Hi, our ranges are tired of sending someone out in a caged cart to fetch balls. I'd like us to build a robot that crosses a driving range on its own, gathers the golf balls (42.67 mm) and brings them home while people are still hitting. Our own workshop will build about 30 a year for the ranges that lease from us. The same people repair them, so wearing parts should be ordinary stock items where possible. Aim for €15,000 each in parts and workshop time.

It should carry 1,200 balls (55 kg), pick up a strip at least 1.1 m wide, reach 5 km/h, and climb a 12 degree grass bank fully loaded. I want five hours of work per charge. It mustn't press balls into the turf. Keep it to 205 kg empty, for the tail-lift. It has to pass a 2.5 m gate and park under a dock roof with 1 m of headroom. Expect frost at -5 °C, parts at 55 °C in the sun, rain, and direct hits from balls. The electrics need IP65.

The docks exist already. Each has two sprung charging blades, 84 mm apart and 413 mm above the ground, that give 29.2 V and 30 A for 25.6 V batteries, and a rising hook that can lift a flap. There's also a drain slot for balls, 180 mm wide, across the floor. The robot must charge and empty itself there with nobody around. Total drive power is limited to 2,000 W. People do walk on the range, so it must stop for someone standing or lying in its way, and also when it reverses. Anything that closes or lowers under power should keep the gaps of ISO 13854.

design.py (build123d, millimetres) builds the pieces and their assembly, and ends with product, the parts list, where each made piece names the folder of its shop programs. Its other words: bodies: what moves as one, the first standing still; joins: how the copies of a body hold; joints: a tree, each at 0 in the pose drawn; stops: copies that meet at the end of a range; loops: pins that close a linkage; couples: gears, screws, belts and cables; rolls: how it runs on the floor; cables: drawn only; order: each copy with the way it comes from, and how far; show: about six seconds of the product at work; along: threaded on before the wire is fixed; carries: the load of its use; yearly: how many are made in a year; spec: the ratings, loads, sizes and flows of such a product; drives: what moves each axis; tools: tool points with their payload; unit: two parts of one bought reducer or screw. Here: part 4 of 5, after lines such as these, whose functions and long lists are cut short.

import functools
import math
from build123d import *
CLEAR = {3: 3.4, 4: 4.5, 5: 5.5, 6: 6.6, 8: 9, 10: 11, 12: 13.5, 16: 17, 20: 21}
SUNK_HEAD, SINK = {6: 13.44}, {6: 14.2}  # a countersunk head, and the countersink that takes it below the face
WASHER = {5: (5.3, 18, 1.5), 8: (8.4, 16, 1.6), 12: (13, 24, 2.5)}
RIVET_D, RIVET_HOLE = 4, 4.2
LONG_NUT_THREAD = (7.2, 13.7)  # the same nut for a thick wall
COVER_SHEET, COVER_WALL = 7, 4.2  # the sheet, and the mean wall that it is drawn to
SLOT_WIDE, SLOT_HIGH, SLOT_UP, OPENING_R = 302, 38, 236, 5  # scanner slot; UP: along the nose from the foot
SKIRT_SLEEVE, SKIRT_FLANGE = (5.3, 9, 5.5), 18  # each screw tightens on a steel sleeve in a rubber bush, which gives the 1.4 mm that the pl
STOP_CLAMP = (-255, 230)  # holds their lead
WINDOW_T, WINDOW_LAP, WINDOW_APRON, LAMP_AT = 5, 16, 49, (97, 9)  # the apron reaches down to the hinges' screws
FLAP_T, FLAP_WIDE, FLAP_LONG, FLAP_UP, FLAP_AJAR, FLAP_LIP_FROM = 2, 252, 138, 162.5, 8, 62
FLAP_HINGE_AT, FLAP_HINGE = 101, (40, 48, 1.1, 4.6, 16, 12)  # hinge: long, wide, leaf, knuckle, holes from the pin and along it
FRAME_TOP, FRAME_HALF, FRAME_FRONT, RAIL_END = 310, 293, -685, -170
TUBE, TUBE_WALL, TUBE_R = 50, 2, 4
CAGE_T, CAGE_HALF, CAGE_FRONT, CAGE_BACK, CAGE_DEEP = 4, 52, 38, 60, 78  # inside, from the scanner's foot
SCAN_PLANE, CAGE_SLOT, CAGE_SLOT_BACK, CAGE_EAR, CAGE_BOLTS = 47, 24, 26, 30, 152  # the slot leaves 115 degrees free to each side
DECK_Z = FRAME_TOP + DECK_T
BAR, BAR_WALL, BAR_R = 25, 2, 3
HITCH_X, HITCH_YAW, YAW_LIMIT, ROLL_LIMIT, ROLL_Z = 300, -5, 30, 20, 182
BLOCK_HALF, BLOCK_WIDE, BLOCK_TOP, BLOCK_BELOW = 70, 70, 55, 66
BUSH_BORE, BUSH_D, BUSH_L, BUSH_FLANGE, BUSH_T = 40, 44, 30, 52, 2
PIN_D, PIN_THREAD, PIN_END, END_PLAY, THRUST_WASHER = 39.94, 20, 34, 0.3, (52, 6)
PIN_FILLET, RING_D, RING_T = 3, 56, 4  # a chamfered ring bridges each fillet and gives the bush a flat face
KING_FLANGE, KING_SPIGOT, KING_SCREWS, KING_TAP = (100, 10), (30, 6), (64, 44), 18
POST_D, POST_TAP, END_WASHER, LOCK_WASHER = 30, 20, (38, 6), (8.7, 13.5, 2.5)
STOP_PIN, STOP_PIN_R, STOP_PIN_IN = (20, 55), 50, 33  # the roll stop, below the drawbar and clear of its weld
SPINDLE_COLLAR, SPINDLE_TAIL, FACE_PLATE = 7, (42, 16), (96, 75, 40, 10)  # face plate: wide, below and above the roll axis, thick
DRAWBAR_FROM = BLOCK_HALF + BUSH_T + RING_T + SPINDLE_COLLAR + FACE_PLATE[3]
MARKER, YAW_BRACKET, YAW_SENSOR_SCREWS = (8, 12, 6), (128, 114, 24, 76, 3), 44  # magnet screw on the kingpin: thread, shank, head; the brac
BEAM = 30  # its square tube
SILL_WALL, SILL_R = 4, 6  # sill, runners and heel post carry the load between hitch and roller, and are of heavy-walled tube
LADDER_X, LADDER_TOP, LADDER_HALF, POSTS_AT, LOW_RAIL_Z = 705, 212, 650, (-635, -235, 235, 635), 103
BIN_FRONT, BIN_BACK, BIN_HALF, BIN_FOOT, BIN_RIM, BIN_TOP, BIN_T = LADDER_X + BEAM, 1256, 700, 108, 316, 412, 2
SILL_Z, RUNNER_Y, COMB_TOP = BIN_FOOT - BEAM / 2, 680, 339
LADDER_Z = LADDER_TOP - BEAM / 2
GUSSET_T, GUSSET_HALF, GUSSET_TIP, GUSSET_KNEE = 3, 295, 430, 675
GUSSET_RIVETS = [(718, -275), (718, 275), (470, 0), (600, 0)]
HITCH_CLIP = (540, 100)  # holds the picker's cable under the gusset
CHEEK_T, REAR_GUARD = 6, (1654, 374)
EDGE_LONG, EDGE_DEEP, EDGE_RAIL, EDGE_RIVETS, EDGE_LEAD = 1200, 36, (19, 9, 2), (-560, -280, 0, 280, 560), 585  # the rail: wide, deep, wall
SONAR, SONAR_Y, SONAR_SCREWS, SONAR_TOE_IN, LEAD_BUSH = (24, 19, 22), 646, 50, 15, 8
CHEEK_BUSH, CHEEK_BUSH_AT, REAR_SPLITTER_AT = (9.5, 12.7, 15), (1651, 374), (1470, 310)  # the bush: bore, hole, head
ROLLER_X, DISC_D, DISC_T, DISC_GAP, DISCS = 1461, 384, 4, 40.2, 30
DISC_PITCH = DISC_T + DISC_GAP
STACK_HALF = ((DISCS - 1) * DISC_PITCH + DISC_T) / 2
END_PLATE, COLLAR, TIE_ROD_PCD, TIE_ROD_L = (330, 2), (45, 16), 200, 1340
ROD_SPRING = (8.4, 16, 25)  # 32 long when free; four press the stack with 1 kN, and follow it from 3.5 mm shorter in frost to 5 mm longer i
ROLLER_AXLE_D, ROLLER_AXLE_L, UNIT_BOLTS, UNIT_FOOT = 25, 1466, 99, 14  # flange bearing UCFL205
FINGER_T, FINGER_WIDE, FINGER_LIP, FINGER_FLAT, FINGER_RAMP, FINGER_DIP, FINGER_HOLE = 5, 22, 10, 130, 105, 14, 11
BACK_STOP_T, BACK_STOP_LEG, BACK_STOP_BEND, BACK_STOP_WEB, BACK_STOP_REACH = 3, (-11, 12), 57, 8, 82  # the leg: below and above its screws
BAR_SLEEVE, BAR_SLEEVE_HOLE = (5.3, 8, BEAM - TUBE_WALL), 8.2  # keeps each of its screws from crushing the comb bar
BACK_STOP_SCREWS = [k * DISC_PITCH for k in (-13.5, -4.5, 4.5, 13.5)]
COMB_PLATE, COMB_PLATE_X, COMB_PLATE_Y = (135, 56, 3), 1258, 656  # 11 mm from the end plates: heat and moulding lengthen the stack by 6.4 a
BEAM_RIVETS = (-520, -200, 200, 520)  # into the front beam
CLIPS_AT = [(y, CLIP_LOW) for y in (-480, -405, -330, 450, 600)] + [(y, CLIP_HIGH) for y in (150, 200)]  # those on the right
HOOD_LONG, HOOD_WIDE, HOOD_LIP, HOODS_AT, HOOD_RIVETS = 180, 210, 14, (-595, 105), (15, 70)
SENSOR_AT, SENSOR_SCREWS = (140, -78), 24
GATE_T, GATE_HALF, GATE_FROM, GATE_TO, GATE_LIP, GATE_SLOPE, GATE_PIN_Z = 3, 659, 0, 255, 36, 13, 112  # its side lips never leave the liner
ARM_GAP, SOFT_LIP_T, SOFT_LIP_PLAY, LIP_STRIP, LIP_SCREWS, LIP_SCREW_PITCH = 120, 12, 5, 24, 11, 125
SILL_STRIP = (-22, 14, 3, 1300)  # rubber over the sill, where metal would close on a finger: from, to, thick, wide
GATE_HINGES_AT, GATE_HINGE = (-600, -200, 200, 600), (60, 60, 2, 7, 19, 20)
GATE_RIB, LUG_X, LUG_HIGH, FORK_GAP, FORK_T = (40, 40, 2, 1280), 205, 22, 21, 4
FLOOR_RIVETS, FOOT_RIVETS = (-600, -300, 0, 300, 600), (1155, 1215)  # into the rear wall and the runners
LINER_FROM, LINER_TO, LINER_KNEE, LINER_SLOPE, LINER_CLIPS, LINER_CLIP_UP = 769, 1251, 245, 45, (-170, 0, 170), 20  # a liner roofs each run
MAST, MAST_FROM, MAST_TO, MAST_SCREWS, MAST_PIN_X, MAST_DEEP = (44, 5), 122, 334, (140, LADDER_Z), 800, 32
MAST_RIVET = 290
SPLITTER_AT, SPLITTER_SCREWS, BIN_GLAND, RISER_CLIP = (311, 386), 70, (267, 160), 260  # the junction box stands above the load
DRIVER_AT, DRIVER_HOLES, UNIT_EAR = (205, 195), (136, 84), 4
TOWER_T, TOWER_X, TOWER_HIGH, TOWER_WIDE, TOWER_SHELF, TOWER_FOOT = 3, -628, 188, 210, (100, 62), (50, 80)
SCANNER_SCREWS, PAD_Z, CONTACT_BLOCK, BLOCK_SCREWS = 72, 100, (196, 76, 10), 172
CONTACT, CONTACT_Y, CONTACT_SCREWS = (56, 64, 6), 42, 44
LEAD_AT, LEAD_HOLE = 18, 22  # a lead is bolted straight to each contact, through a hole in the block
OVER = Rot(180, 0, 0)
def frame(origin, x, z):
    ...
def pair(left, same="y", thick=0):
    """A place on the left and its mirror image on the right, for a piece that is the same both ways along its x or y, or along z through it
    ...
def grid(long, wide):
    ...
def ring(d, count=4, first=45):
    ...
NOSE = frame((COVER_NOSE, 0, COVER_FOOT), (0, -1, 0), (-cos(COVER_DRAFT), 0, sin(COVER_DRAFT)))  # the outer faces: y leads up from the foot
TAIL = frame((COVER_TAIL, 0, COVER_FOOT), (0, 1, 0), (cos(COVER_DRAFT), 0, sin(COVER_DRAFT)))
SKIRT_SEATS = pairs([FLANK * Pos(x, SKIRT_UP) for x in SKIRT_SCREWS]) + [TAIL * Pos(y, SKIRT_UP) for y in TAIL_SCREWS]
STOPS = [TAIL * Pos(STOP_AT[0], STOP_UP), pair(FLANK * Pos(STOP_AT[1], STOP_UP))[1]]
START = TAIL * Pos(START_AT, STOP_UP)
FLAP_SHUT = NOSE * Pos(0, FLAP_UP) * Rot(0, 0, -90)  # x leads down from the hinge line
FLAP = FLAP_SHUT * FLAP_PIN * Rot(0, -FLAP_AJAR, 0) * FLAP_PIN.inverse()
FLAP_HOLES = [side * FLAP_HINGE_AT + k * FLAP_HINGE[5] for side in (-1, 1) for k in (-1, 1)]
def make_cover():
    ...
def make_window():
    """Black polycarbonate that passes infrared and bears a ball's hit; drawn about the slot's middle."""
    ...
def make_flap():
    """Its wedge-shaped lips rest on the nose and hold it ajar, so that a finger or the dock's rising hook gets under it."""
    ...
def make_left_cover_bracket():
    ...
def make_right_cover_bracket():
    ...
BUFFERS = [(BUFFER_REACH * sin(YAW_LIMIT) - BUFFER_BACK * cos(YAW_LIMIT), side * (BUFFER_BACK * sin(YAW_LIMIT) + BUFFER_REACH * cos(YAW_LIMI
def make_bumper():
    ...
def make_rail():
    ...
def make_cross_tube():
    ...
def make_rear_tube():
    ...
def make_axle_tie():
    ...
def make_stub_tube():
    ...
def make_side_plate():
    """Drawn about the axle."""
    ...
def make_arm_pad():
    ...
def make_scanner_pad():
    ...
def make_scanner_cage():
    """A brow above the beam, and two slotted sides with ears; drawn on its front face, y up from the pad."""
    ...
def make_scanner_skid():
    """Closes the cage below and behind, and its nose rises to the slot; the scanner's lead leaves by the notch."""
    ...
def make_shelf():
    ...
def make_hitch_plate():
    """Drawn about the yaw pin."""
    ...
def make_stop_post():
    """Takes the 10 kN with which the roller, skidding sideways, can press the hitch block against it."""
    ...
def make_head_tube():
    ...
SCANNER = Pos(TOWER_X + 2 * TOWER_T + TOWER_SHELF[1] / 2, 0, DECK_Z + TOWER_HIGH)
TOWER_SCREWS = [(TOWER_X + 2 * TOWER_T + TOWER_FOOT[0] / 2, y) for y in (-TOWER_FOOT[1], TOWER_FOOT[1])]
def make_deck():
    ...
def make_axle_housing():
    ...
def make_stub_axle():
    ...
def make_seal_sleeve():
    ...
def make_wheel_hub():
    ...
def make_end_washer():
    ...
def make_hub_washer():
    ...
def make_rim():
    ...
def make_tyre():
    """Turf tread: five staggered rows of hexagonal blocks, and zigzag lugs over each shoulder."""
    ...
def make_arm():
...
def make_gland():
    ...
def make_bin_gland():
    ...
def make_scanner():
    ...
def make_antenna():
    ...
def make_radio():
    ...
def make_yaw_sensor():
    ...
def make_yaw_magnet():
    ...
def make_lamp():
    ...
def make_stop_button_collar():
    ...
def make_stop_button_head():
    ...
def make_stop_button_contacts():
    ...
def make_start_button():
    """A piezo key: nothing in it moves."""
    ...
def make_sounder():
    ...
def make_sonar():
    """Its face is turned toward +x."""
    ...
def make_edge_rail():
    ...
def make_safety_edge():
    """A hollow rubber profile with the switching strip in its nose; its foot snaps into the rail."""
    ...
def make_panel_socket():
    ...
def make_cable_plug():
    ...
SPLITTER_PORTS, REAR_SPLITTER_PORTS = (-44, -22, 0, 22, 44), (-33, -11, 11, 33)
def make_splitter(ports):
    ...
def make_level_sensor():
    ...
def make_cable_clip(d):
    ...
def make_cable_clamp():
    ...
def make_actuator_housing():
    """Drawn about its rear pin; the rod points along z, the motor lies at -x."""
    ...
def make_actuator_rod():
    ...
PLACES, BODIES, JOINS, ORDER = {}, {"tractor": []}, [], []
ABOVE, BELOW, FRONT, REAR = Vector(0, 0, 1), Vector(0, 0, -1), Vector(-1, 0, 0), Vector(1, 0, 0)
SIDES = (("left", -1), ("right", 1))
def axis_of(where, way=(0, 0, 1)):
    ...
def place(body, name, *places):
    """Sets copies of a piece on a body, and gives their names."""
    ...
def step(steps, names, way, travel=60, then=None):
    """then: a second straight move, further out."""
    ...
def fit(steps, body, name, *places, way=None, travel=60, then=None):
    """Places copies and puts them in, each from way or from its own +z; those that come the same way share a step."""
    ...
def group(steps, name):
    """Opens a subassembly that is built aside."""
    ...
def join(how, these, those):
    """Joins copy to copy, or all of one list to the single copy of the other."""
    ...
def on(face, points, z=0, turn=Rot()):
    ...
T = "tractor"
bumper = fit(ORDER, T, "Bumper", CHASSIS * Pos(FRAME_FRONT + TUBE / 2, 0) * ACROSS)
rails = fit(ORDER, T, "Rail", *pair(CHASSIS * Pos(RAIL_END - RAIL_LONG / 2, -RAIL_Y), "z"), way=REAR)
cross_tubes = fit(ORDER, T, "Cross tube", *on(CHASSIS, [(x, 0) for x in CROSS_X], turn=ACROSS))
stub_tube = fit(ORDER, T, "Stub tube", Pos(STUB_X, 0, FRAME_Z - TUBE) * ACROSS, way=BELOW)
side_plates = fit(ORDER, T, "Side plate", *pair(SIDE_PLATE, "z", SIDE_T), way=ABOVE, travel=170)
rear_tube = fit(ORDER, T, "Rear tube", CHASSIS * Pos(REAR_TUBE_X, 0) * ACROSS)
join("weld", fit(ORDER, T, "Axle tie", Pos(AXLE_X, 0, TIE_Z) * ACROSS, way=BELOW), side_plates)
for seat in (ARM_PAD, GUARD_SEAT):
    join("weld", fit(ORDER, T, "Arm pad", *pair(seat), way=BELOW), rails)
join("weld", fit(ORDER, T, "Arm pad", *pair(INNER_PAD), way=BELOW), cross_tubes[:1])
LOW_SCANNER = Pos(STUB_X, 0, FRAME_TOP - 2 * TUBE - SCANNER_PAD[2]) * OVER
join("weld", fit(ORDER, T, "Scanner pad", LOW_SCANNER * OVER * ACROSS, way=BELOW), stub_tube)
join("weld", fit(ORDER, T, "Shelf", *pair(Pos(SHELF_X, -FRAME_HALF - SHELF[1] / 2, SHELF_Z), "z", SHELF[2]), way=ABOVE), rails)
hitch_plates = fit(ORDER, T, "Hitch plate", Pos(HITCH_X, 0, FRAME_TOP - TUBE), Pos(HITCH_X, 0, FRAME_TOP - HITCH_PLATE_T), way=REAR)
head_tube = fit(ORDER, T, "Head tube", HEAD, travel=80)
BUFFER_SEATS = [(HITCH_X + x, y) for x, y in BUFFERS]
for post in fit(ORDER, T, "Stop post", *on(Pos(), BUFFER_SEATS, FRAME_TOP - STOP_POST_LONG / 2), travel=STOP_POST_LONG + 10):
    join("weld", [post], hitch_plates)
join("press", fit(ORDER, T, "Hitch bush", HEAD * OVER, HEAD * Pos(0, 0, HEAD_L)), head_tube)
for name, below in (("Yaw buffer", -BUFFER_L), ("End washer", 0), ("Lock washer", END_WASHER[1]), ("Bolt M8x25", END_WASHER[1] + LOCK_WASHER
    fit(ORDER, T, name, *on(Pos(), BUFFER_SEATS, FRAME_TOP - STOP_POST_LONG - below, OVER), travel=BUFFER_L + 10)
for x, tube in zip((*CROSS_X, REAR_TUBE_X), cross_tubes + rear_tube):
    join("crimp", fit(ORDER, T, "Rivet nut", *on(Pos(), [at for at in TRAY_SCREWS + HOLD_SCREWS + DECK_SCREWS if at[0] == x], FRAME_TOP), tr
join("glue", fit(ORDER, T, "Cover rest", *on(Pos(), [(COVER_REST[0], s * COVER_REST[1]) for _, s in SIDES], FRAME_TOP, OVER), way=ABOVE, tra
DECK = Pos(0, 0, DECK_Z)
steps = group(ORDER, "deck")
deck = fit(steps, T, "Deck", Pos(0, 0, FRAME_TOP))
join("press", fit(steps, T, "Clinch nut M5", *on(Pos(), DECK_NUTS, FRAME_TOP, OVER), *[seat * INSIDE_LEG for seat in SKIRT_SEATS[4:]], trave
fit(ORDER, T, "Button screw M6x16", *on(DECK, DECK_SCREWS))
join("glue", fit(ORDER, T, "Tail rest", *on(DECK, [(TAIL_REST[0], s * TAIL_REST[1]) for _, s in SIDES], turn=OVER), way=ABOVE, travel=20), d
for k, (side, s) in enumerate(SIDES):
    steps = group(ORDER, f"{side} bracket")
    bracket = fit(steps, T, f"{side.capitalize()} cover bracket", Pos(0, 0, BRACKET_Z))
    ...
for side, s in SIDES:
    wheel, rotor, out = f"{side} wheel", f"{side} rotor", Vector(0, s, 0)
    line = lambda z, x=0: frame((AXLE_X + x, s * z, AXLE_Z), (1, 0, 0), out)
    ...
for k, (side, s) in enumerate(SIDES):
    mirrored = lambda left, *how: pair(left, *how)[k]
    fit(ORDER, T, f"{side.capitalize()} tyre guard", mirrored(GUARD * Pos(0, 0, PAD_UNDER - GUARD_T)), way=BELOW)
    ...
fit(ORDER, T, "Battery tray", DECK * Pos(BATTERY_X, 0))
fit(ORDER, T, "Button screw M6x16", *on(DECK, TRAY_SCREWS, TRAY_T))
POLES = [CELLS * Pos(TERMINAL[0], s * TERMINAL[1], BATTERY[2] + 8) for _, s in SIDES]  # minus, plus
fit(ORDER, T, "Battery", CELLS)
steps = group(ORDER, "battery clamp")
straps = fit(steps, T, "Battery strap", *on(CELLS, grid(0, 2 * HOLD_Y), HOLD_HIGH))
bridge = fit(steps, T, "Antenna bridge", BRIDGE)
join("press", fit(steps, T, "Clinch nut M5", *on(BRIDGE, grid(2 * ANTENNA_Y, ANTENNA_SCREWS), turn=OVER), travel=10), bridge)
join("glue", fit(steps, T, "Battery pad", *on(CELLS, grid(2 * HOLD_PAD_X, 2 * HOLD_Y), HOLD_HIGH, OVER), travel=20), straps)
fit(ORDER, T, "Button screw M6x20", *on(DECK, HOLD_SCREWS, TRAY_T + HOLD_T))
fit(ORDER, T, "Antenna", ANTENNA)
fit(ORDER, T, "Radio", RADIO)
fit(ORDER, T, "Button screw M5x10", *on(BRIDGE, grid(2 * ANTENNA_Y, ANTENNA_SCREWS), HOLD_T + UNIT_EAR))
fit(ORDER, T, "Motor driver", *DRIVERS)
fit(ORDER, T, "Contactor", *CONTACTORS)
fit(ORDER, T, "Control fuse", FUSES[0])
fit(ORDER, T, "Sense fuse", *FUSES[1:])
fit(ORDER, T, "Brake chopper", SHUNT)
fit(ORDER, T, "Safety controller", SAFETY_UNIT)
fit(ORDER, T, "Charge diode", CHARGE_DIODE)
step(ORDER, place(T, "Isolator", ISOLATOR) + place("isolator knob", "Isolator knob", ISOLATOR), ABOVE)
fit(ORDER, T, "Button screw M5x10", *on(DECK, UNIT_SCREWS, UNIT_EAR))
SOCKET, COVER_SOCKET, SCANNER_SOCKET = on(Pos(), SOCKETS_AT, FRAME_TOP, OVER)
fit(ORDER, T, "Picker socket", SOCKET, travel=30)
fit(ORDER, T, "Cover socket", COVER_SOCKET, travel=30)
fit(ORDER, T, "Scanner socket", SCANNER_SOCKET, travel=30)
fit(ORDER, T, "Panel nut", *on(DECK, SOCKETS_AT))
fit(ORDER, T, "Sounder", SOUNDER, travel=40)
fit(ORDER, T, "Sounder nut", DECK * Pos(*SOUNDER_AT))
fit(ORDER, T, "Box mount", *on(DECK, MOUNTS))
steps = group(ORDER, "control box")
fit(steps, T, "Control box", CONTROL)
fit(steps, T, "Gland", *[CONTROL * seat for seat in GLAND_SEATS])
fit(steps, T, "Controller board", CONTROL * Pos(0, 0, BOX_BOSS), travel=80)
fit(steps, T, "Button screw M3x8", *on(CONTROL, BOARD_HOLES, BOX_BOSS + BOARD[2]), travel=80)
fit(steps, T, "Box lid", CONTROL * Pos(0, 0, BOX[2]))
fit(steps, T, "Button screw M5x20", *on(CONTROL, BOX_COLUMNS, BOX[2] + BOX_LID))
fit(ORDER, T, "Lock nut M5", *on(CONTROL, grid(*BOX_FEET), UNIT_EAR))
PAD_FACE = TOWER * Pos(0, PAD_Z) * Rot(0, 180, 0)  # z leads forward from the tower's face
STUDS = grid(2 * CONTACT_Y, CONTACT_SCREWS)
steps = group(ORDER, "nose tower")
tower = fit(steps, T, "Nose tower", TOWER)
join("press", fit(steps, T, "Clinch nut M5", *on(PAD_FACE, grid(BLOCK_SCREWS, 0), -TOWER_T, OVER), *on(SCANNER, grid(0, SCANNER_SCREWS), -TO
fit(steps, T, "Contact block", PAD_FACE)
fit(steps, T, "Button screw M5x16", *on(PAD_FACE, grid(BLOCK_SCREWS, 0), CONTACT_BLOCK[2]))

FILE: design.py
CONTACTS = [PAD_FACE * Rot(0, 0, turn) * Pos(CONTACT_Y, 0, CONTACT_BLOCK[2]) for turn in (180, 0)]  # plus, minus
fit(steps, T, "Charging contact", *CONTACTS)
SUNK_AT = CONTACT[2] - (SINK[6] - SUNK_HEAD[6]) / 2
fit(steps, T, "Sunk screw M6x25", *on(PAD_FACE, STUDS, CONTACT_BLOCK[2] + SUNK_AT))
fit(steps, T, "Sunk screw M6x16", *[contact * Pos(LEAD_AT, 0, SUNK_AT) for contact in CONTACTS])
fit(steps, T, "Lock nut M6", *on(PAD_FACE, STUDS, turn=OVER), *[contact * Pos(LEAD_AT, 0) * OVER for contact in CONTACTS])
step(ORDER, ["@nose tower"], ABOVE)
fit(ORDER, T, "Button screw M5x10", *on(DECK, TOWER_SCREWS, TOWER_T))
for scanner in (SCANNER, LOW_SCANNER):
    fit(ORDER, T, "Scanner", scanner)
    fit(ORDER, T, "Button screw M5x10", *on(scanner, grid(0, SCANNER_SCREWS), UNIT_EAR))
fit(ORDER, T, "Scanner plug", SCANNER_SOCKET, travel=20)
steps = group(ORDER, "scanner cage")
skid = fit(steps, T, "Scanner skid", LOW_SCANNER * OVER * Pos(0, 0, -CAGE_DEEP - CAGE_T))
join("weld", fit(steps, T, "Scanner cage", LOW_SCANNER * OVER * frame((-CAGE_FRONT - CAGE_T, 0, 0), (0, 1, 0), (1, 0, 0)), way=ABOVE, travel=90), skid)
step(ORDER, ["@scanner cage"], BELOW, 90)
for name, z in (("Lock washer", CAGE_T), ("Bolt M8x16", CAGE_T + LOCK_WASHER[2])):
    fit(ORDER, T, name, *on(LOW_SCANNER, grid(0, CAGE_BOLTS), z), travel=90)
fit(ORDER, T, "Terminal bolt M8x12", POLES[0])
fit(ORDER, T, "Main fuse", POLES[1])

# ---- Picker frame, MAG welded
P = "picker"
FORWARD, LEFTWARD = axis_of(PICKER, FRONT), axis_of(PICKER, (0, -1, 0))
LADDER = PICKER * Pos(LADDER_X + BEAM / 2, 0)
HITCH = PICKER * Pos(0, 0, ROLL_Z)
BLOCK_ENDS = [HITCH * frame((end * BLOCK_HALF, 0, 0), (0, 1, 0), (end, 0, 0)) for end in (-1, 1)]
SPINDLE = BLOCK_ENDS[1] * Pos(0, 0, BUSH_T + RING_T) * Rot(0, 180, 0)
mirrored = lambda left, *how: [PICKER * where for where in pair(left, *how)]
steps = picker = group(ORDER, "picker")
sill = fit(steps, P, "Sill", PICKER * Pos(BIN_FRONT + BEAM / 2, 0, SILL_Z) * ACROSS)
runners = fit(steps, P, "Runner", *mirrored(Pos(RUNNER_X, -RUNNER_Y, SILL_Z), "z"), way=-FORWARD)
join("weld", runners, sill)
rear_posts = fit(steps, P, "Rear post", *on(PICKER, [(REAR_X, s * RUNNER_Y) for _, s in SIDES], BIN_FOOT + REAR_POST_LONG / 2, UPRIGHT), way=ABOVE)
join("weld", rear_posts, runners)
comb_bar = fit(steps, P, "Comb bar", PICKER * Pos(REAR_X, 0, COMB_TOP - BEAM / 2) * ACROSS)
join("weld", comb_bar, rear_posts)
cheeks = fit(steps, P, "Roller cheek", *mirrored(frame((0, CHEEK_T - OUTSIDE, 0), (1, 0, 0), (0, -1, 0)), "z", CHEEK_T), way=-FORWARD)
join("weld", cheeks, rear_posts)
rear_guard = fit(steps, P, "Rear guard", PICKER * Pos(REAR_GUARD[0], 0, REAR_GUARD[1]) * ACROSS)
join("weld", rear_guard, cheeks)
join("weld", fit(steps, P, "Comb plate", *mirrored(frame((COMB_PLATE_X, -COMB_PLATE_Y, COMB_TOP), (1, 0, 0), (0, -1, 0)), "z", COMB_PLATE[2]), way=ABOVE), comb_bar)
posts = fit(steps, P, "Front post", *on(LADDER, [(0, y) for y in POSTS_AT], POST_Z, UPRIGHT))
heel = fit(steps, P, "Heel post", LADDER * Pos(0, 0, POST_Z) * UPRIGHT)
join("weld", posts + heel, sill)
low_rails = fit(steps, P, "Low rail", *on(LADDER, grid(0, POSTS_AT[2] + POSTS_AT[3]), LOW_RAIL_Z, ACROSS), way=FORWARD)
join("weld", [low_rails[0]] * 2 + [low_rails[1]] * 2, posts)
front_beam = fit(steps, P, "Front beam", LADDER * Pos(0, 0, LADDER_Z) * ACROSS)
join("weld", posts + heel, front_beam)
drawbar = fit(steps, P, "Drawbar", HITCH * Pos(DRAWBAR_FROM + DRAWBAR_LONG / 2, 0), way=FORWARD)
join("weld", drawbar, front_beam + heel)
spindle = group(picker, "spindle")

face_plate = fit(spindle, P, "Face plate", HITCH * frame((DRAWBAR_FROM - FACE_PLATE[3], 0, 0), (0, 1, 0), (1, 0, 0)))
join("weld", fit(spindle, P, "Roll spindle", SPINDLE), face_plate)
step(steps, ["@spindle"], FORWARD)
join("weld", face_plate, drawbar)
FINGER_SCREWS = [(FINGER_X + FINGER_HOLE, y) for y in FINGERS_AT]
join("crimp", fit(steps, P, "Rivet nut", *on(PICKER, FINGER_SCREWS, COMB_TOP), travel=20), comb_bar)
for name, z, tube in zip(("Long rivet nut", "Rivet nut"), MAST_SCREWS, (heel, front_beam)):
    join("crimp", fit(steps, P, name, PICKER * FRONT_WALL * Pos(0, z), travel=20), tube)
GUARD_BACK = PICKER * frame((REAR_GUARD[0] + BAR / 2, 0, REAR_GUARD[1]), (0, 1, 0), (1, 0, 0))
join("crimp", fit(steps, P, "Rivet nut", *on(GUARD_BACK, [(y, 0) for y in SONAR_NUTS]), travel=20), rear_guard)
fit(steps, P, "Gusset", PICKER * Pos(0, 0, LADDER_TOP))
GUSSET_CLIP = PICKER * Pos(*HITCH_CLIP, LADDER_TOP) * OVER
fit(steps, P, "Hitch cable clip", GUSSET_CLIP)
fit(steps, P, "Long rivet", *on(PICKER, [*GUSSET_RIVETS[:2], HITCH_CLIP], LADDER_TOP + GUSSET_T))
fit(steps, P, "Frame rivet", *on(PICKER, GUSSET_RIVETS[2:], LADDER_TOP + GUSSET_T))

# ---- Rear sensors
CHEEK_BUSHES = mirrored(frame((CHEEK_BUSH_AT[0], -OUTSIDE, CHEEK_BUSH_AT[1]), (1, 0, 0), (0, -1, 0)), "x")
REAR_SPLITTER = PICKER * frame((REAR_SPLITTER_AT[0], OUTSIDE, REAR_SPLITTER_AT[1]), (-1, 0, 0), (0, 1, 0))
for name, seat, cheek in zip(("Cheek plug", "Cheek bush"), CHEEK_BUSHES, cheeks):
    join("press", fit(steps, P, name, seat, travel=20), [cheek])
fit(steps, P, "Edge rail", GUARD_BACK)
fit(steps, P, "Rivet", *on(GUARD_BACK, [(y, 0) for y in EDGE_RIVETS], EDGE_RAIL[2]))
fit(steps, P, "Safety edge", GUARD_BACK)
fit(steps, P, "Sonar", *[GUARD_BACK * Rot(0, 0, turn) * Pos(-SONAR_Y, 0) for turn in (0, 180)])
fit(steps, P, "Button screw M6x16", *on(GUARD_BACK, [(y, 0) for y in SONAR_NUTS], UNIT_EAR))
fit(steps, P, "Rear splitter", REAR_SPLITTER)
fit(steps, P, "Button screw M4x16", *on(REAR_SPLITTER, grid(SPLITTER_SCREWS, 0), -CHEEK_T, OVER))

# ---- Bin and gate
FRONT_FACE, REAR_FACE, FLOOR = PICKER * FRONT_WALL, PICKER * REAR_WALL, PICKER * GATE
SILL_FACE = FRONT_FACE * Pos(0, GATE_PIN_Z, BEAM)
corner = lambda x, sx, sy: PICKER * frame((x, -sy * (BIN_HALF - BIN_T), CORNER_Z), (0, 0, sx * sy), (0, sy, 0))
OUT_OF_BIN = ABOVE * 340
fit(steps, P, "Front wall", FRONT_FACE, travel=10, then=OUT_OF_BIN)
fit(steps, P, "Rivet", *on(FRONT_FACE, [(y, LADDER_Z) for y in BEAM_RIVETS], BIN_T), then=OUT_OF_BIN)
fit(steps, P, "Rear wall", REAR_FACE, travel=10, then=OUT_OF_BIN)
side_walls = fit(steps, P, "Side wall", *mirrored(SIDE_WALL, "x"))
for x, sx in ((BIN_FRONT + BIN_T, 1), (BIN_BACK - BIN_T, -1)):
    fit(steps, P, "Corner angle", *[corner(x, sx, s) for _, s in SIDES], way=-FORWARD * sx, then=OUT_OF_BIN)
fit(steps, P, "Rivet", *on(FRONT_FACE, END_RIVETS, turn=OVER), *[rivet for wall in mirrored(SIDE_WALL, "x") for rivet in on(wall, SIDE_RIVETS, BIN_T)])
fit(steps, P, "Frame rivet", *on(REAR_FACE, END_RIVETS, 2 * BIN_T), then=OUT_OF_BIN)
seams = place(P, "Corner seam", *mirrored(frame((BIN_FRONT, -BIN_HALF, CORNER_Z), (0, 0, 1), (0, 1, 0)), "x"))
steps.append({"put": seams, "in_place": "poured"})
join("glue", seams, side_walls)
LINERS = mirrored(LINER, "x")
ROOF_CLIPS = on(LINERS[1] * LINER_ROOF, [(-x, LINER_CLIP_UP) for x in LINER_CLIPS], turn=Rot(0, 180, 0))
for liner in LINERS:
    fit(steps, P, "Side liner", liner, way=-axis_of(liner), then=BELOW * 250)
fit(steps, P, "Frame rivet", *[rivet for x in LINER_RIVETS for rivet in mirrored(Pos(x, -LINER_HALF, SILL_Z) * Rot(-90, 0, 0))], travel=30, then=BELOW * 100)
fit(steps, P, "Cable clip", *ROOF_CLIPS, then=OUT_OF_BIN)
fit(steps, P, "Rivet", *[clip * Pos(0, 0, BIN_T) for clip in ROOF_CLIPS], then=OUT_OF_BIN)
fit(steps, P, "Cable clip", *on(FRONT_FACE, CLIPS_AT, BIN_T), travel=70, then=OUT_OF_BIN)
fit(steps, P, "Hitch cable clip", FRONT_FACE * RISER * Pos(0, 0, BIN_T), travel=70, then=OUT_OF_BIN)
fit(steps, P, "Rivet", *on(FRONT_FACE, CLIPS_AT, turn=OVER), FRONT_FACE * RISER * OVER)
fit(steps, P, "Bin gland", FRONT_FACE * Pos(*BIN_GLAND) * OVER)
fit(steps, P, "Panel nut", FRONT_FACE * Pos(*BIN_GLAND, BIN_T), then=OUT_OF_BIN)
SPLITTER = FRONT_FACE * Pos(*SPLITTER_AT, BIN_T)
fit(steps, P, "Splitter", SPLITTER, then=OUT_OF_BIN)
fit(steps, P, "Button screw M4x10", *on(SPLITTER, grid(SPLITTER_SCREWS, 0), -BIN_T, OVER))

FORK = (-FORK_GAP / 2, FORK_GAP / 2 + FORK_T)
steps = group(picker, "mast")
mast = fit(steps, P, "Mast back", FRONT_FACE * Pos(0, (MAST_FROM + MAST_TO) / 2, BIN_T))
join("weld", fit(steps, P, "Mast cheek", *on(PICKER, [(MAST_PIN.X, y) for y in FORK], MAST_PIN.Z, Rot(90, 0, 0)), way=-FORWARD), mast)
step(picker, ["@mast"], -FORWARD, 40, OUT_OF_BIN)
fit(picker, P, "Button screw M6x20", *on(FRONT_FACE, [(0, z) for z in MAST_SCREWS], BIN_T + MAST[1]), travel=90, then=OUT_OF_BIN)
fit(picker, P, "Mast rivet", FRONT_FACE * Pos(0, MAST_RIVET) * OVER)

steps = group(picker, "gate")
gate = fit(steps, "gate", "Gate", FLOOR)
join("weld", fit(steps, "gate", "Gate rib", FLOOR * Pos(LUG_X, 0, -GATE_RIB[1] / 2) * ACROSS * OVER), gate)  # TIG, in stitches
join("weld", fit(steps, "gate", "Gate lug", *on(FLOOR, [(LUG_X, y) for y in FORK], GATE_T, Rot(90, 0, 0)), way=axis_of(FLOOR)), gate)
fixed_leaves = place(P, "Gate hinge fixed leaf", *on(SILL_FACE, [(y, 0) for y in GATE_HINGES_AT], turn=ACROSS))
for leaf, y in zip(fixed_leaves, GATE_HINGES_AT):
    step(steps, [leaf, *place("gate", "Gate hinge moving leaf", FLOOR * Pos(0, y) * OVER)], -axis_of(FLOOR))
fit(steps, "gate", "Long rivet", *on(FLOOR, [(GATE_HINGE[4], y) for y in HINGE_RIVETS], GATE_T), travel=20)
join("glue", fit(steps, "gate", "Sill strip", FLOOR * Pos(sum(SILL_STRIP[:2]) / 2, 0, GATE_T), travel=20), gate)
LIP_SEAT = FLOOR * Pos(GATE_TO - LIP_STRIP / 2, 0) * OVER
fit(steps, "gate", "Soft lip", LIP_SEAT)
fit(steps, "gate", "Lip sleeve", *on(LIP_SEAT, LIP_HOLES))
fit(steps, "gate", "Lip strip", LIP_SEAT * Pos(0, 0, SOFT_LIP_T))
fit(steps, "gate", "Button screw M5x25", *on(LIP_SEAT, LIP_HOLES, -GATE_T, OVER))
fit(steps, "gate", "Lock nut M5", *on(LIP_SEAT, LIP_HOLES, SOFT_LIP_T + GATE_T))
steps = picker
step(steps, ["@gate"], -FORWARD, 40, BELOW * 200)
rivets = fit(steps, P, "Frame rivet", *on(SILL_FACE, [(y, -GATE_HINGE[4]) for y in HINGE_RIVETS], GATE_HINGE[2]), travel=30, then=BELOW * 100)
join("stake", rivets, [leaf for leaf in fixed_leaves for _ in range(2)])  # upset inside the sill
fit(steps, P, "Bin floor", PICKER * BIN_FLOOR, way=BELOW, travel=200)
fit(steps, P, "Rivet", *on(REAR_FACE, [(y, FLOOR_RIVET_Z) for y in FLOOR_RIVETS], turn=OVER))
fit(steps, P, "Floor rivet", *[rivet for x in FOOT_RIVETS for rivet in mirrored(Pos(x, BIN_T - LINER_HALF, SILL_Z) * Rot(-90, 0, 0))], travel=30, then=BELOW * 100)
push = (LUG_PIN - MAST_PIN).normalized()
ACTUATOR = PICKER * frame(MAST_PIN, (push.Z, 0, -push.X), push)
step(steps, place("actuator", "Actuator housing", ACTUATOR) + place("actuator rod", "Actuator rod", ACTUATOR), axis_of(ACTUATOR, FRONT), 100)
for body, pin in ((P, MAST_PIN), ("gate", LUG_PIN)):  # pivots: the nuts are only run up snug
    fit(steps, body, "Cap screw M6x40", PICKER * Pos(pin) * Rot(90, 0, 0) * Pos(0, 0, FORK[1]))
    fit(steps, body, "Lock nut M6", PICKER * Pos(pin) * Rot(-90, 0, 0) * Pos(0, 0, FORK[1]))
HOODS = on(PICKER, [(BIN_FRONT, y) for y in HOODS_AT], BIN_TOP)
SENSORS = [hood * Pos(*SENSOR_AT) for hood in HOODS]
for (side, _), hood, sensor in zip(SIDES, HOODS, SENSORS):
    steps = group(picker, f"{side} hood")
    fit(steps, P, "Hood", hood)
    fit(steps, P, "Level sensor", sensor, way=BELOW)
    fit(steps, P, "Button screw M4x10", *on(sensor, grid(SENSOR_SCREWS, 0), BIN_T))
    step(picker, [f"@{side} hood"], ABOVE)
fit(picker, P, "Rivet", *on(PICKER, [(BIN_FRONT + HOOD_RIVETS[0], y) for y in HOOD_RIVETS_AT], BIN_TOP + BIN_T))

# ---- Roller and comb
ROLLER = PICKER * frame((ROLLER_X, 0, DISC_D / 2), (1, 0, 0), (0, 1, 0))
ROLLER_ENDS = [ROLLER * OVER, ROLLER]
BACK_STOP = PICKER * frame((BIN_BACK + BEAM, 0, COMB_TOP - BEAM / 2), (0, 1, 0), (1, 0, 0))
fit(picker, P, "Bar sleeve", *on(BACK_STOP, [(y, 0) for y in BACK_STOP_SCREWS], -BAR_SLEEVE[2]))
fit(picker, P, "Back stop", BACK_STOP)
fit(picker, P, "Button screw M5x40", *on(BACK_STOP, [(y, 0) for y in BACK_STOP_SCREWS], -BEAM, OVER), then=OUT_OF_BIN)
fit(picker, P, "Lock nut M5", *on(BACK_STOP, [(y, 0) for y in BACK_STOP_SCREWS], BACK_STOP_T), travel=20)
ends = []
for (side, _), end in zip(SIDES, ROLLER_ENDS):
    steps = group(picker, f"{side} roller end")
    end_plate = fit(steps, "roller", "End plate", end * Pos(0, 0, STACK_HALF))
    join("weld", fit(steps, "roller", "Roller collar", end * Pos(0, 0, STACK_HALF + END_PLATE[1])), end_plate)
    ends.append(picker.pop())
steps = group(picker, "roller")
fit(steps, "roller", "Roller axle", ROLLER)
steps += ends
step(steps, ["@left roller end"], LEFTWARD, 120)
for k in range(DISCS):
    fit(steps, "roller", "Disc" if k < DISCS - 1 else "End disc", ROLLER * Pos(0, 0, k * DISC_PITCH - STACK_HALF), travel=ROLLER_AXLE_L - k * DISC_PITCH)
FIXED_END, FREE_END = [end * Pos(0, 0, STACK_HALF + END_PLATE[1]) for end in ROLLER_ENDS]  # the right collar slides on the axle
SPRUNG = ROD_SPRING[2] + WASHER[8][2]
fit(steps, "roller", "Tie rod", *on(ROLLER, ring(TIE_ROD_PCD), (TIE_ROD_L + SPRUNG) / 2), travel=TIE_ROD_L + 20)
step(steps, ["@right roller end"], -LEFTWARD, 120)
for name, end, z in (("Lock nut M8", FIXED_END, 0), ("Rod spring", FREE_END, 0), ("Washer M8", FREE_END, ROD_SPRING[2]), ("Lock nut M8", FREE_END, SPRUNG)):
    fit(steps, "roller", name, *on(end, ring(TIE_ROD_PCD), z))
fit(steps, "roller", "Set screw M6x10", FIXED_END * COLLAR_SCREW, travel=15)
steps = picker
step(steps, ["@roller"], BELOW, 320)
for end in ROLLER_ENDS:
    unit = end * Pos(0, 0, OUTSIDE)
    step(steps, place(P, "Roller bearing housing", unit) + place("roller", "Roller bearing ring", unit), axis_of(unit))
    fit(steps, "roller", "Set screw M6x5", *[unit * seat for seat in GRUB_SEATS], travel=30)
    fit(steps, P, "Washer M12", *on(unit, grid(UNIT_BOLTS, 0), UNIT_FOOT))
    fit(steps, P, "Bolt M12x40", *on(unit, grid(UNIT_BOLTS, 0), UNIT_FOOT + WASHER[12][2]))
    fit(steps, P, "Lock nut M12", *on(unit, grid(UNIT_BOLTS, 0), -CHEEK_T, OVER), travel=20, then=BELOW * 250)
fit(steps, P, "Finger", *on(PICKER, [(FINGER_X, y) for y in FINGERS_AT], COMB_TOP), travel=100)
fit(steps, P, "Button screw M6x16", *on(PICKER, FINGER_SCREWS, COMB_TOP + FINGER_T))

# ---- Hitch: the tractor is nose-heavy, and stands on trestles until the picker is coupled
KINGPIN = HITCH * Pos(0, 0, BLOCK_TOP)
steps = group(ORDER, "hitch")
block = fit(steps, "hitch", "Hitch block", HITCH)
join("press", fit(steps, "hitch", "Hitch bush", *BLOCK_ENDS), block)
join("press", fit(steps, "hitch", "Stop pin", BLOCK_ENDS[1] * Pos(0, -STOP_PIN_R, -STOP_PIN_IN)), block)
fit(steps, "hitch", "Kingpin", KINGPIN)
fit(steps, "hitch", "Cap screw M10x25", *on(KINGPIN, grid(*KING_SCREWS), KING_FLANGE[1]))
fit(steps, "hitch", "Shoulder ring", KINGPIN * Pos(0, 0, KING_FLANGE[1]), travel=180)
fit(picker, P, "Shoulder ring", SPINDLE, travel=200)
step(ORDER, ["@hitch"], BELOW, 180)
for body, pin, outline in (("hitch", KINGPIN, KING_OUTLINE), (P, SPINDLE, SPINDLE_OUTLINE)):
    if body == P:
        step(ORDER, ["@picker"], -FORWARD, 300)
    fit(ORDER, body, "Thrust washer", pin * Pos(0, 0, outline[-1][1] - PIN_END), travel=40)
    fit(ORDER, body, "Lock nut M20", pin * Pos(0, 0, outline[-1][1] - PIN_END + THRUST_WASHER[1]), travel=40)
fit(ORDER, "hitch", "Yaw magnet", KINGPIN * Pos(0, 0, KING_OUTLINE[-1][1]), travel=20)
YAW_SEAT = DECK * Pos(BUFFER_SEATS[0][0], 0, YAW_BRACKET[1]) * ACROSS
YAW_SENSOR = YAW_SEAT * Pos(0, BUFFERS[0][0]) * OVER
steps = group(ORDER, "yaw sensor")
bracket = fit(steps, T, "Yaw bracket", YAW_SEAT)
join("press", fit(steps, T, "Clinch nut M5", *on(YAW_SEAT, YAW_SENSOR_HOLES, YAW_BRACKET[4]), travel=10), bracket)
fit(steps, T, "Yaw sensor", YAW_SENSOR)
fit(steps, T, "Button screw M5x10", *on(YAW_SENSOR, grid(YAW_SENSOR_SCREWS, 0), UNIT_EAR))
step(ORDER, ["@yaw sensor"], ABOVE, 130)
fit(ORDER, T, "Button screw M8x16", *on(DECK, BUFFER_SEATS, YAW_BRACKET[4]))
fit(ORDER, T, "Picker plug", SOCKET, travel=20)

# ---- Cover
WINDOW = NOSE * Pos(0, SLOT_UP, -COVER_WALL - WINDOW_T)
LAMP = WINDOW * Pos(*LAMP_AT, WINDOW_T)
steps = group(ORDER, "cover")
cover = fit(steps, T, "Cover", Pos())
join("glue", fit(steps, T, "Window", WINDOW, way=-axis_of(NOSE)), cover)  # sealed with polyurethane; the hinges' four screws clamp it
fit(steps, T, "Lamp", LAMP)
fit(steps, T, "Thin nut M8", LAMP * Pos(0, 0, -WINDOW_T) * OVER)
BUTTONS = ("tail stop button", "flank stop button")
for body, stop in zip(BUTTONS, STOPS):
    step(steps, place(T, "Stop button", stop) + place(body, "Stop button head", stop), axis_of(stop))
    fit(steps, T, "Stop button nut", stop * Pos(0, 0, -COVER_WALL) * OVER)
    fit(steps, T, "Stop button contacts", stop, way=-axis_of(stop), travel=20)
fit(steps, T, "Start button", START)
fit(steps, T, "Start button nut", START * Pos(0, 0, -COVER_WALL) * OVER)
LEAD_CLAMP = TAIL * Pos(*STOP_CLAMP, -COVER_WALL) * Rot(0, 180, 0)
join("glue", fit(steps, T, "Cable clamp", LEAD_CLAMP, travel=20), cover)
door = group(steps, "flap")
fit(door, "flap", "Flap", FLAP * Pos(0, 0, FLAP_HINGE[2]))
for y in (-FLAP_HINGE_AT, FLAP_HINGE_AT):
    step(door, place(T, "Flap hinge fixed leaf", FLAP_SHUT * Pos(0, y)) + place("flap", "Flap hinge moving leaf", FLAP * Pos(0, y)), -axis_of(FLAP))
fit(door, "flap", "Flap screw M3x10", *on(FLAP, [(FLAP_HINGE[4], y) for y in FLAP_HOLES], FLAP_HINGE[2] + FLAP_T))
fit(door, "flap", "Lock nut M3", *on(FLAP, [(FLAP_HINGE[4], y) for y in FLAP_HOLES], turn=OVER))
step(steps, ["@flap"], axis_of(NOSE))
fit(steps, T, "Flap screw M3x16", *on(FLAP_SHUT, [(-FLAP_HINGE[4], y) for y in FLAP_HOLES], FLAP_HINGE[2]))
fit(steps, T, "Lock nut M3", *on(FLAP_SHUT, [(-FLAP_HINGE[4], y) for y in FLAP_HOLES], -COVER_WALL - WINDOW_T, OVER), travel=15)
step(ORDER, ["@cover"], ABOVE, 350)
for name, z in (("Cover bush", 0), ("Cover sleeve", 0), ("Cover washer M5", SKIRT_SLEEVE[2]), ("Cover screw M5x16", SKIRT_SLEEVE[2] + WASHER[5][2])):
    fit(ORDER, T, name, *[seat * Pos(0, 0, z - COVER_WALL) for seat in SKIRT_SEATS], travel=20)
fit(ORDER, T, "Cover plug", COVER_SOCKET, travel=20)


def copies(name, piece):
    return [where * piece for where in PLACES[name]]


if __name__ == "__main__":
    assembly = Compound(children=[
        *copies("Bumper", make_bumper()),  # Bumper
        *copies("Rail", make_rail()),  # Rail
        *copies("Cross tube", make_cross_tube()),  # Cross tube
        *copies("Stub tube", make_stub_tube()),  # Stub tube
        *copies("Side plate", make_side_plate()),  # Side plate
        *copies("Rear tube", make_rear_tube()),  # Rear tube
        *copies("Axle tie", make_axle_tie()),  # Axle tie
        *copies("Arm pad", make_arm_pad()),  # Arm pad
        *copies("Scanner pad", make_scanner_pad()),  # Scanner pad
        *copies("Shelf", make_shelf()),  # Shelf
        *copies("Hitch plate", make_hitch_plate()),  # Hitch plate
        *copies("Head tube", make_head_tube()),  # Head tube
        *copies("Stop post", make_stop_post()),  # Stop post
        *copies("Hitch bush", make_hitch_bush()),  # Hitch bush
        *copies("Yaw buffer", make_yaw_buffer()),  # Yaw buffer
        *copies("End washer", make_end_washer()),  # End washer
        *copies("Lock washer", make_lock_washer()),  # Lock washer
        *copies("Bolt M8x25", make_hex_bolt(8, 25)),  # Bolt M8x25
        *copies("Rivet nut", make_rivet_nut()),  # Rivet nut
        *copies("Cover rest", make_cover_rest(FRAME_TOP)),  # Cover rest
        *copies("Tail rest", make_cover_rest(DECK_Z)),  # Tail rest
        *copies("Deck", make_deck()),  # Deck
        *copies("Clinch nut M5", make_clinch_nut()),  # Clinch nut M5
        *copies("Button screw M6x16", make_button_screw(6, 16)),  # Button screw M6x16
        *copies("Button screw M8x16", make_button_screw(8, 16)),  # Button screw M8x16
        *copies("Left cover bracket", make_left_cover_bracket()),  # Left cover bracket
        *copies("Bolt M8x20", make_hex_bolt(8, 20)),  # Bolt M8x20
        *copies("Lock nut M8", make_lock_nut(8)),  # Lock nut M8
        *copies("Right cover bracket", make_right_cover_bracket()),  # Right cover bracket
        *copies("Gearbox wheel", make_gearbox_wheel()),  # Gearbox wheel
        *copies("Gearbox pinion", make_gearbox_pinion()),  # Gearbox pinion
        *copies("Gearbox case", make_gearbox_case()),  # Gearbox case
        *copies("Stub axle", make_stub_axle()),  # Stub axle
        *copies("Bearing inner ring", make_bearing_inner_ring()),  # Bearing inner ring
        *copies("Bearing outer ring", make_bearing_outer_ring()),  # Bearing outer ring
        *copies("Axle housing", make_axle_housing()),  # Axle housing
        *copies("Circlip", make_circlip()),  # Circlip
        *copies("Seal sleeve", make_seal_sleeve()),  # Seal sleeve
        *copies("Axle circlip", make_axle_circlip()),  # Axle circlip
        *copies("Shaft seal", make_shaft_seal()),  # Shaft seal
        *copies("Key", make_key()),  # Key
        *copies("Bolt M8x35", make_hex_bolt(8, 35)),  # Bolt M8x35
        *copies("Wheel hub", make_wheel_hub()),  # Wheel hub
        *copies("Hub washer", make_hub_washer()),  # Hub washer
        *copies("Lock nut M16", make_lock_nut(16)),  # Lock nut M16
        *copies("Rim", make_rim()),  # Rim
        *copies("Tyre", make_tyre()),  # Tyre

        *copies("Bolt M12x16", make_hex_bolt(12, 16)),  # Bolt M12x16
        *copies("Motor stator", make_motor_stator()),  # Motor stator
        *copies("Motor rotor", make_motor_rotor()),  # Motor rotor
        *copies("Motor brake", make_motor_brake()),  # Motor brake
        *copies("Brake lever", make_brake_lever()),  # Brake lever
        *copies("Lever switch", make_lever_switch()),  # Lever switch
        *copies("Motor encoder", make_motor_encoder()),  # Motor encoder
        *copies("Cap screw M8x20", make_cap_screw(8, 20)),  # Cap screw M8x20
        *copies("Left tyre guard", make_left_tyre_guard()),  # Left tyre guard
        *copies("Arm", make_arm()),  # Arm
        *copies("Arm strap", make_arm_strap()),  # Arm strap
        *copies("Staple", make_staple()),  # Staple
        *copies("Root plate", make_root_plate()),  # Root plate
        *copies("Washer M8", make_washer(8)),  # Washer M8
        *copies("Bolt M8x16", make_hex_bolt(8, 16)),  # Bolt M8x16
        *copies("Bolt M8x30", make_hex_bolt(8, 30)),  # Bolt M8x30
        *copies("Outer bar", make_outer_bar()),  # Outer bar
        *copies("Chain", make_chain()),  # Chain
        *copies("Inner bar", make_inner_bar()),  # Inner bar
        *copies("Right tyre guard", make_right_tyre_guard()),  # Right tyre guard
        *copies("Battery tray", make_battery_tray()),  # Battery tray
        *copies("Battery", make_battery()),  # Battery
        *copies("Battery strap", make_battery_strap()),  # Battery strap
        *copies("Antenna bridge", make_antenna_bridge()),  # Antenna bridge
        *copies("Battery pad", make_battery_pad()),  # Battery pad
        *copies("Button screw M6x20", make_button_screw(6, 20)),  # Button screw M6x20
        *copies("Antenna", make_antenna()),  # Antenna
        *copies("Radio", make_radio()),  # Radio
        *copies("Button screw M5x10", make_button_screw(5, 10)),  # Button screw M5x10
        *copies("Motor driver", make_motor_driver()),  # Motor driver
        *copies("Contactor", make_contactor()),  # Contactor
        *copies("Control fuse", make_control_fuse()),  # Control fuse
        *copies("Sense fuse", make_control_fuse()),  # Sense fuse
        *copies("Brake chopper", make_brake_chopper()),  # Brake chopper
        *copies("Safety controller", make_safety_controller()),  # Safety controller
        *copies("Charge diode", make_charge_diode()),  # Charge diode
        *copies("Isolator", make_isolator_body()),  # Isolator
        *copies("Isolator knob", make_isolator_knob()),  # Isolator knob
        *copies("Picker socket", make_panel_socket()),  # Picker socket
        *copies("Cover socket", make_panel_socket()),  # Cover socket
        *copies("Scanner socket", make_panel_socket()),  # Scanner socket
        *copies("Panel nut", make_thin_nut(16, 22, 5)),  # Panel nut
        *copies("Sounder", make_sounder()),  # Sounder
        *copies("Sounder nut", make_thin_nut(22, 27, 6)),  # Sounder nut
        *copies("Box mount", make_box_mount()),  # Box mount
        *copies("Control box", make_control_box()),  # Control box
        *copies("Gland", make_gland()),  # Gland
        *copies("Controller board", make_controller_board()),  # Controller board
        *copies("Button screw M3x8", make_button_screw(3, 8)),  # Button screw M3x8
        *copies("Box lid", make_box_lid()),  # Box lid
        *copies("Button screw M5x20", make_button_screw(5, 20)),  # Button screw M5x20
        *copies("Lock nut M5", make_lock_nut(5)),  # Lock nut M5
        *copies("Nose tower", make_nose_tower()),  # Nose tower
        *copies("Contact block", make_contact_block()),  # Contact block
        *copies("Button screw M5x16", make_button_screw(5, 16)),  # Button screw M5x16
        *copies("Charging contact", make_charging_contact()),  # Charging contact
        *copies("Sunk screw M6x25", make_sunk_screw(6, 25)),  # Sunk screw M6x25
        *copies("Sunk screw M6x16", make_sunk_screw(6, 16)),  # Sunk screw M6x16
        *copies("Lock nut M6", make_lock_nut(6)),  # Lock nut M6
        *copies("Scanner", make_scanner()),  # Scanner
        *copies("Scanner plug", make_cable_plug()),  # Scanner plug
        *copies("Scanner skid", make_scanner_skid()),  # Scanner skid
        *copies("Scanner cage", make_scanner_cage()),  # Scanner cage
        *copies("Terminal bolt M8x12", make_hex_bolt(8, 12)),  # Terminal bolt M8x12
        *copies("Main fuse", make_main_fuse()),  # Main fuse
        *copies("Sill", make_sill()),  # Sill
        *copies("Runner", make_runner()),  # Runner
        *copies("Rear post", make_rear_post()),  # Rear post
        *copies("Comb bar", make_comb_bar()),  # Comb bar
        *copies("Roller cheek", make_roller_cheek()),  # Roller cheek
        *copies("Rear guard", make_rear_guard()),  # Rear guard
        *copies("Comb plate", make_comb_plate()),  # Comb plate
        *copies("Front post", make_front_post()),  # Front post
        *copies("Heel post", make_heel_post()),  # Heel post
        *copies("Low rail", make_low_rail()),  # Low rail
        *copies("Front beam", make_front_beam()),  # Front beam
        *copies("Drawbar", make_drawbar()),  # Drawbar
        *copies("Face plate", make_face_plate()),  # Face plate
        *copies("Roll spindle", make_roll_spindle()),  # Roll spindle
        *copies("Long rivet nut", make_rivet_nut(SILL_WALL, LONG_NUT_THREAD)),  # Long rivet nut
        *copies("Gusset", make_gusset()),  # Gusset
        *copies("Hitch cable clip", make_cable_clip(7)),  # Hitch cable clip
        *copies("Long rivet", make_blind_rivet(GATE_T + GATE_HINGE[2])),  # Long rivet
        *copies("Frame rivet", make_blind_rivet(2 * BIN_T + TUBE_WALL)),  # Frame rivet
        *copies("Cheek plug", make_cheek_bush(0)),  # Cheek plug
        *copies("Cheek bush", make_cheek_bush(CHEEK_BUSH[0])),  # Cheek bush
        *copies("Edge rail", make_edge_rail()),  # Edge rail
        *copies("Safety edge", make_safety_edge()),  # Safety edge
        *copies("Sonar", make_sonar()),  # Sonar
        *copies("Rear splitter", make_splitter(REAR_SPLITTER_PORTS)),  # Rear splitter
        *copies("Button screw M4x16", make_button_screw(4, 16)),  # Button screw M4x16
        *copies("Front wall", make_front_wall()),  # Front wall
        *copies("Rivet", make_blind_rivet(2 * BIN_T)),  # Rivet
        *copies("Rear wall", make_rear_wall()),  # Rear wall
        *copies("Side wall", make_side_wall()),  # Side wall
        *copies("Corner angle", make_corner_angle()),  # Corner angle
        *copies("Corner seam", make_corner_seam()),  # Corner seam
        *copies("Side liner", make_side_liner()),  # Side liner
        *copies("Cable clip", make_cable_clip(5)),  # Cable clip
        *copies("Bin gland", make_bin_gland()),  # Bin gland
        *copies("Splitter", make_splitter(SPLITTER_PORTS)),  # Splitter
        *copies("Button screw M4x10", make_button_screw(4, 10)),  # Button screw M4x10
        *copies("Gate", make_gate()),  # Gate
        *copies("Gate rib", make_gate_rib()),  # Gate rib
        *copies("Gate lug", make_gate_lug()),  # Gate lug
        *copies("Sill strip", make_sill_strip()),  # Sill strip
        *copies("Soft lip", make_soft_lip()),  # Soft lip
        *copies("Lip sleeve", make_lip_sleeve()),  # Lip sleeve
        *copies("Lip strip", make_lip_strip()),  # Lip strip
        *copies("Button screw M5x25", make_button_screw(5, 25)),  # Button screw M5x25
        *copies("Gate hinge fixed leaf", make_hinge_leaf(GATE_HINGE, RIVET_HOLE, -1)),  # Gate hinge fixed leaf
        *copies("Gate hinge moving leaf", make_hinge_leaf(GATE_HINGE, RIVET_HOLE, 1)),  # Gate hinge moving leaf
        *copies("Bin floor", make_bin_floor()),  # Bin floor
        *copies("Floor rivet", make_blind_rivet(2 * BIN_T + SILL_WALL)),  # Floor rivet
        *copies("Mast rivet", make_blind_rivet(BIN_T + MAST[1])),  # Mast rivet
        *copies("Mast back", make_mast_back()),  # Mast back
        *copies("Mast cheek", make_mast_cheek()),  # Mast cheek
        *copies("Actuator housing", make_actuator_housing()),  # Actuator housing
        *copies("Actuator rod", make_actuator_rod()),  # Actuator rod
        *copies("Cap screw M6x40", make_cap_screw(6, 40)),  # Cap screw M6x40
        *copies("Hood", make_hood()),  # Hood
        *copies("Level sensor", make_level_sensor()),  # Level sensor
        *copies("Bar sleeve", make_bar_sleeve()),  # Bar sleeve
        *copies("Back stop", make_back_stop()),  # Back stop
        *copies("Button screw M5x40", make_button_screw(5, 40)),  # Button screw M5x40
        *copies("End plate", make_end_plate()),  # End plate
        *copies("Roller collar", make_roller_collar()),  # Roller collar
        *copies("Roller axle", make_roller_axle()),  # Roller axle
        *copies("Disc", make_disc()),  # Disc
        *copies("End disc", make_end_disc()),  # End disc
        *copies("Tie rod", make_tie_rod()),  # Tie rod
        *copies("Rod spring", make_rod_spring()),  # Rod spring
        *copies("Set screw M6x10", make_set_screw(6, 10)),  # Set screw M6x10
        *copies("Roller bearing housing", make_roller_bearing_housing()),  # Roller bearing housing
        *copies("Roller bearing ring", make_roller_bearing_ring()),  # Roller bearing ring
        *copies("Set screw M6x5", make_set_screw(6, 5)),  # Set screw M6x5
        *copies("Washer M12", make_washer(12)),  # Washer M12
        *copies("Bolt M12x40", make_hex_bolt(12, 40)),  # Bolt M12x40
        *copies("Lock nut M12", make_lock_nut(12)),  # Lock nut M12
        *copies("Finger", make_finger()),  # Finger
        *copies("Hitch block", make_hitch_block()),  # Hitch block
        *copies("Stop pin", make_stop_pin()),  # Stop pin
        *copies("Kingpin", make_kingpin()),  # Kingpin
        *copies("Shoulder ring", make_shoulder_ring()),  # Shoulder ring
        *copies("Cap screw M10x25", make_cap_screw(10, 25)),  # Cap screw M10x25
        *copies("Thrust washer", make_thrust_washer()),  # Thrust washer
        *copies("Lock nut M20", make_lock_nut(20)),  # Lock nut M20
        *copies("Yaw magnet", make_yaw_magnet()),  # Yaw magnet
        *copies("Yaw bracket", make_yaw_bracket()),  # Yaw bracket
        *copies("Yaw sensor", make_yaw_sensor()),  # Yaw sensor
        *copies("Picker plug", make_cable_plug()),  # Picker plug
        *copies("Cover", make_cover()),  # Cover
        *copies("Window", make_window()),  # Window
        *copies("Lamp", make_lamp()),  # Lamp
        *copies("Thin nut M8", make_thin_nut(8, 13, 4)),  # Thin nut M8
        *copies("Stop button", make_stop_button_collar()),  # Stop button
        *copies("Stop button head", make_stop_button_head()),  # Stop button head
        *copies("Stop button nut", make_thin_nut(22, 27, 6)),  # Stop button nut
        *copies("Stop button contacts", make_stop_button_contacts()),  # Stop button contacts
        *copies("Start button", make_start_button()),  # Start button
        *copies("Start button nut", make_thin_nut(22, 27, 4)),  # Start button nut
        *copies("Cable clamp", make_cable_clamp()),  # Cable clamp
        *copies("Flap", make_flap()),  # Flap
        *copies("Flap hinge fixed leaf", make_hinge_leaf(FLAP_HINGE, CLEAR[3], -1)),  # Flap hinge fixed leaf
        *copies("Flap hinge moving leaf", make_hinge_leaf(FLAP_HINGE, CLEAR[3], 1)),  # Flap hinge moving leaf
        *copies("Flap screw M3x10", make_button_screw(3, 10)),  # Flap screw M3x10
        *copies("Flap screw M3x16", make_button_screw(3, 16)),  # Flap screw M3x16
        *copies("Lock nut M3", make_lock_nut(3)),  # Lock nut M3
        *copies("Cover bush", make_cover_bush()),  # Cover bush
        *copies("Cover sleeve", make_cover_sleeve()),  # Cover sleeve
        *copies("Cover washer M5", make_washer(5)),  # Cover washer M5
        *copies("Cover screw M5x16", make_button_screw(5, 16)),  # Cover screw M5x16
        *copies("Cover plug", make_cable_plug()),  # Cover plug
    ])

# ======== The product ========
STEEL, STRONG_STEEL, SHAFT_STEEL, SHEET, EXTRUSION = "mild steel S235", "structural steel S355", "steel C45", "aluminium 5052-H32", "aluminium 6063-T6"
BLACK, TEAL, GREY, ZINC, BRIGHT = "black paint", "#2fb8b4 paint", "#77767e paint", "zinc steel", "aluminium"
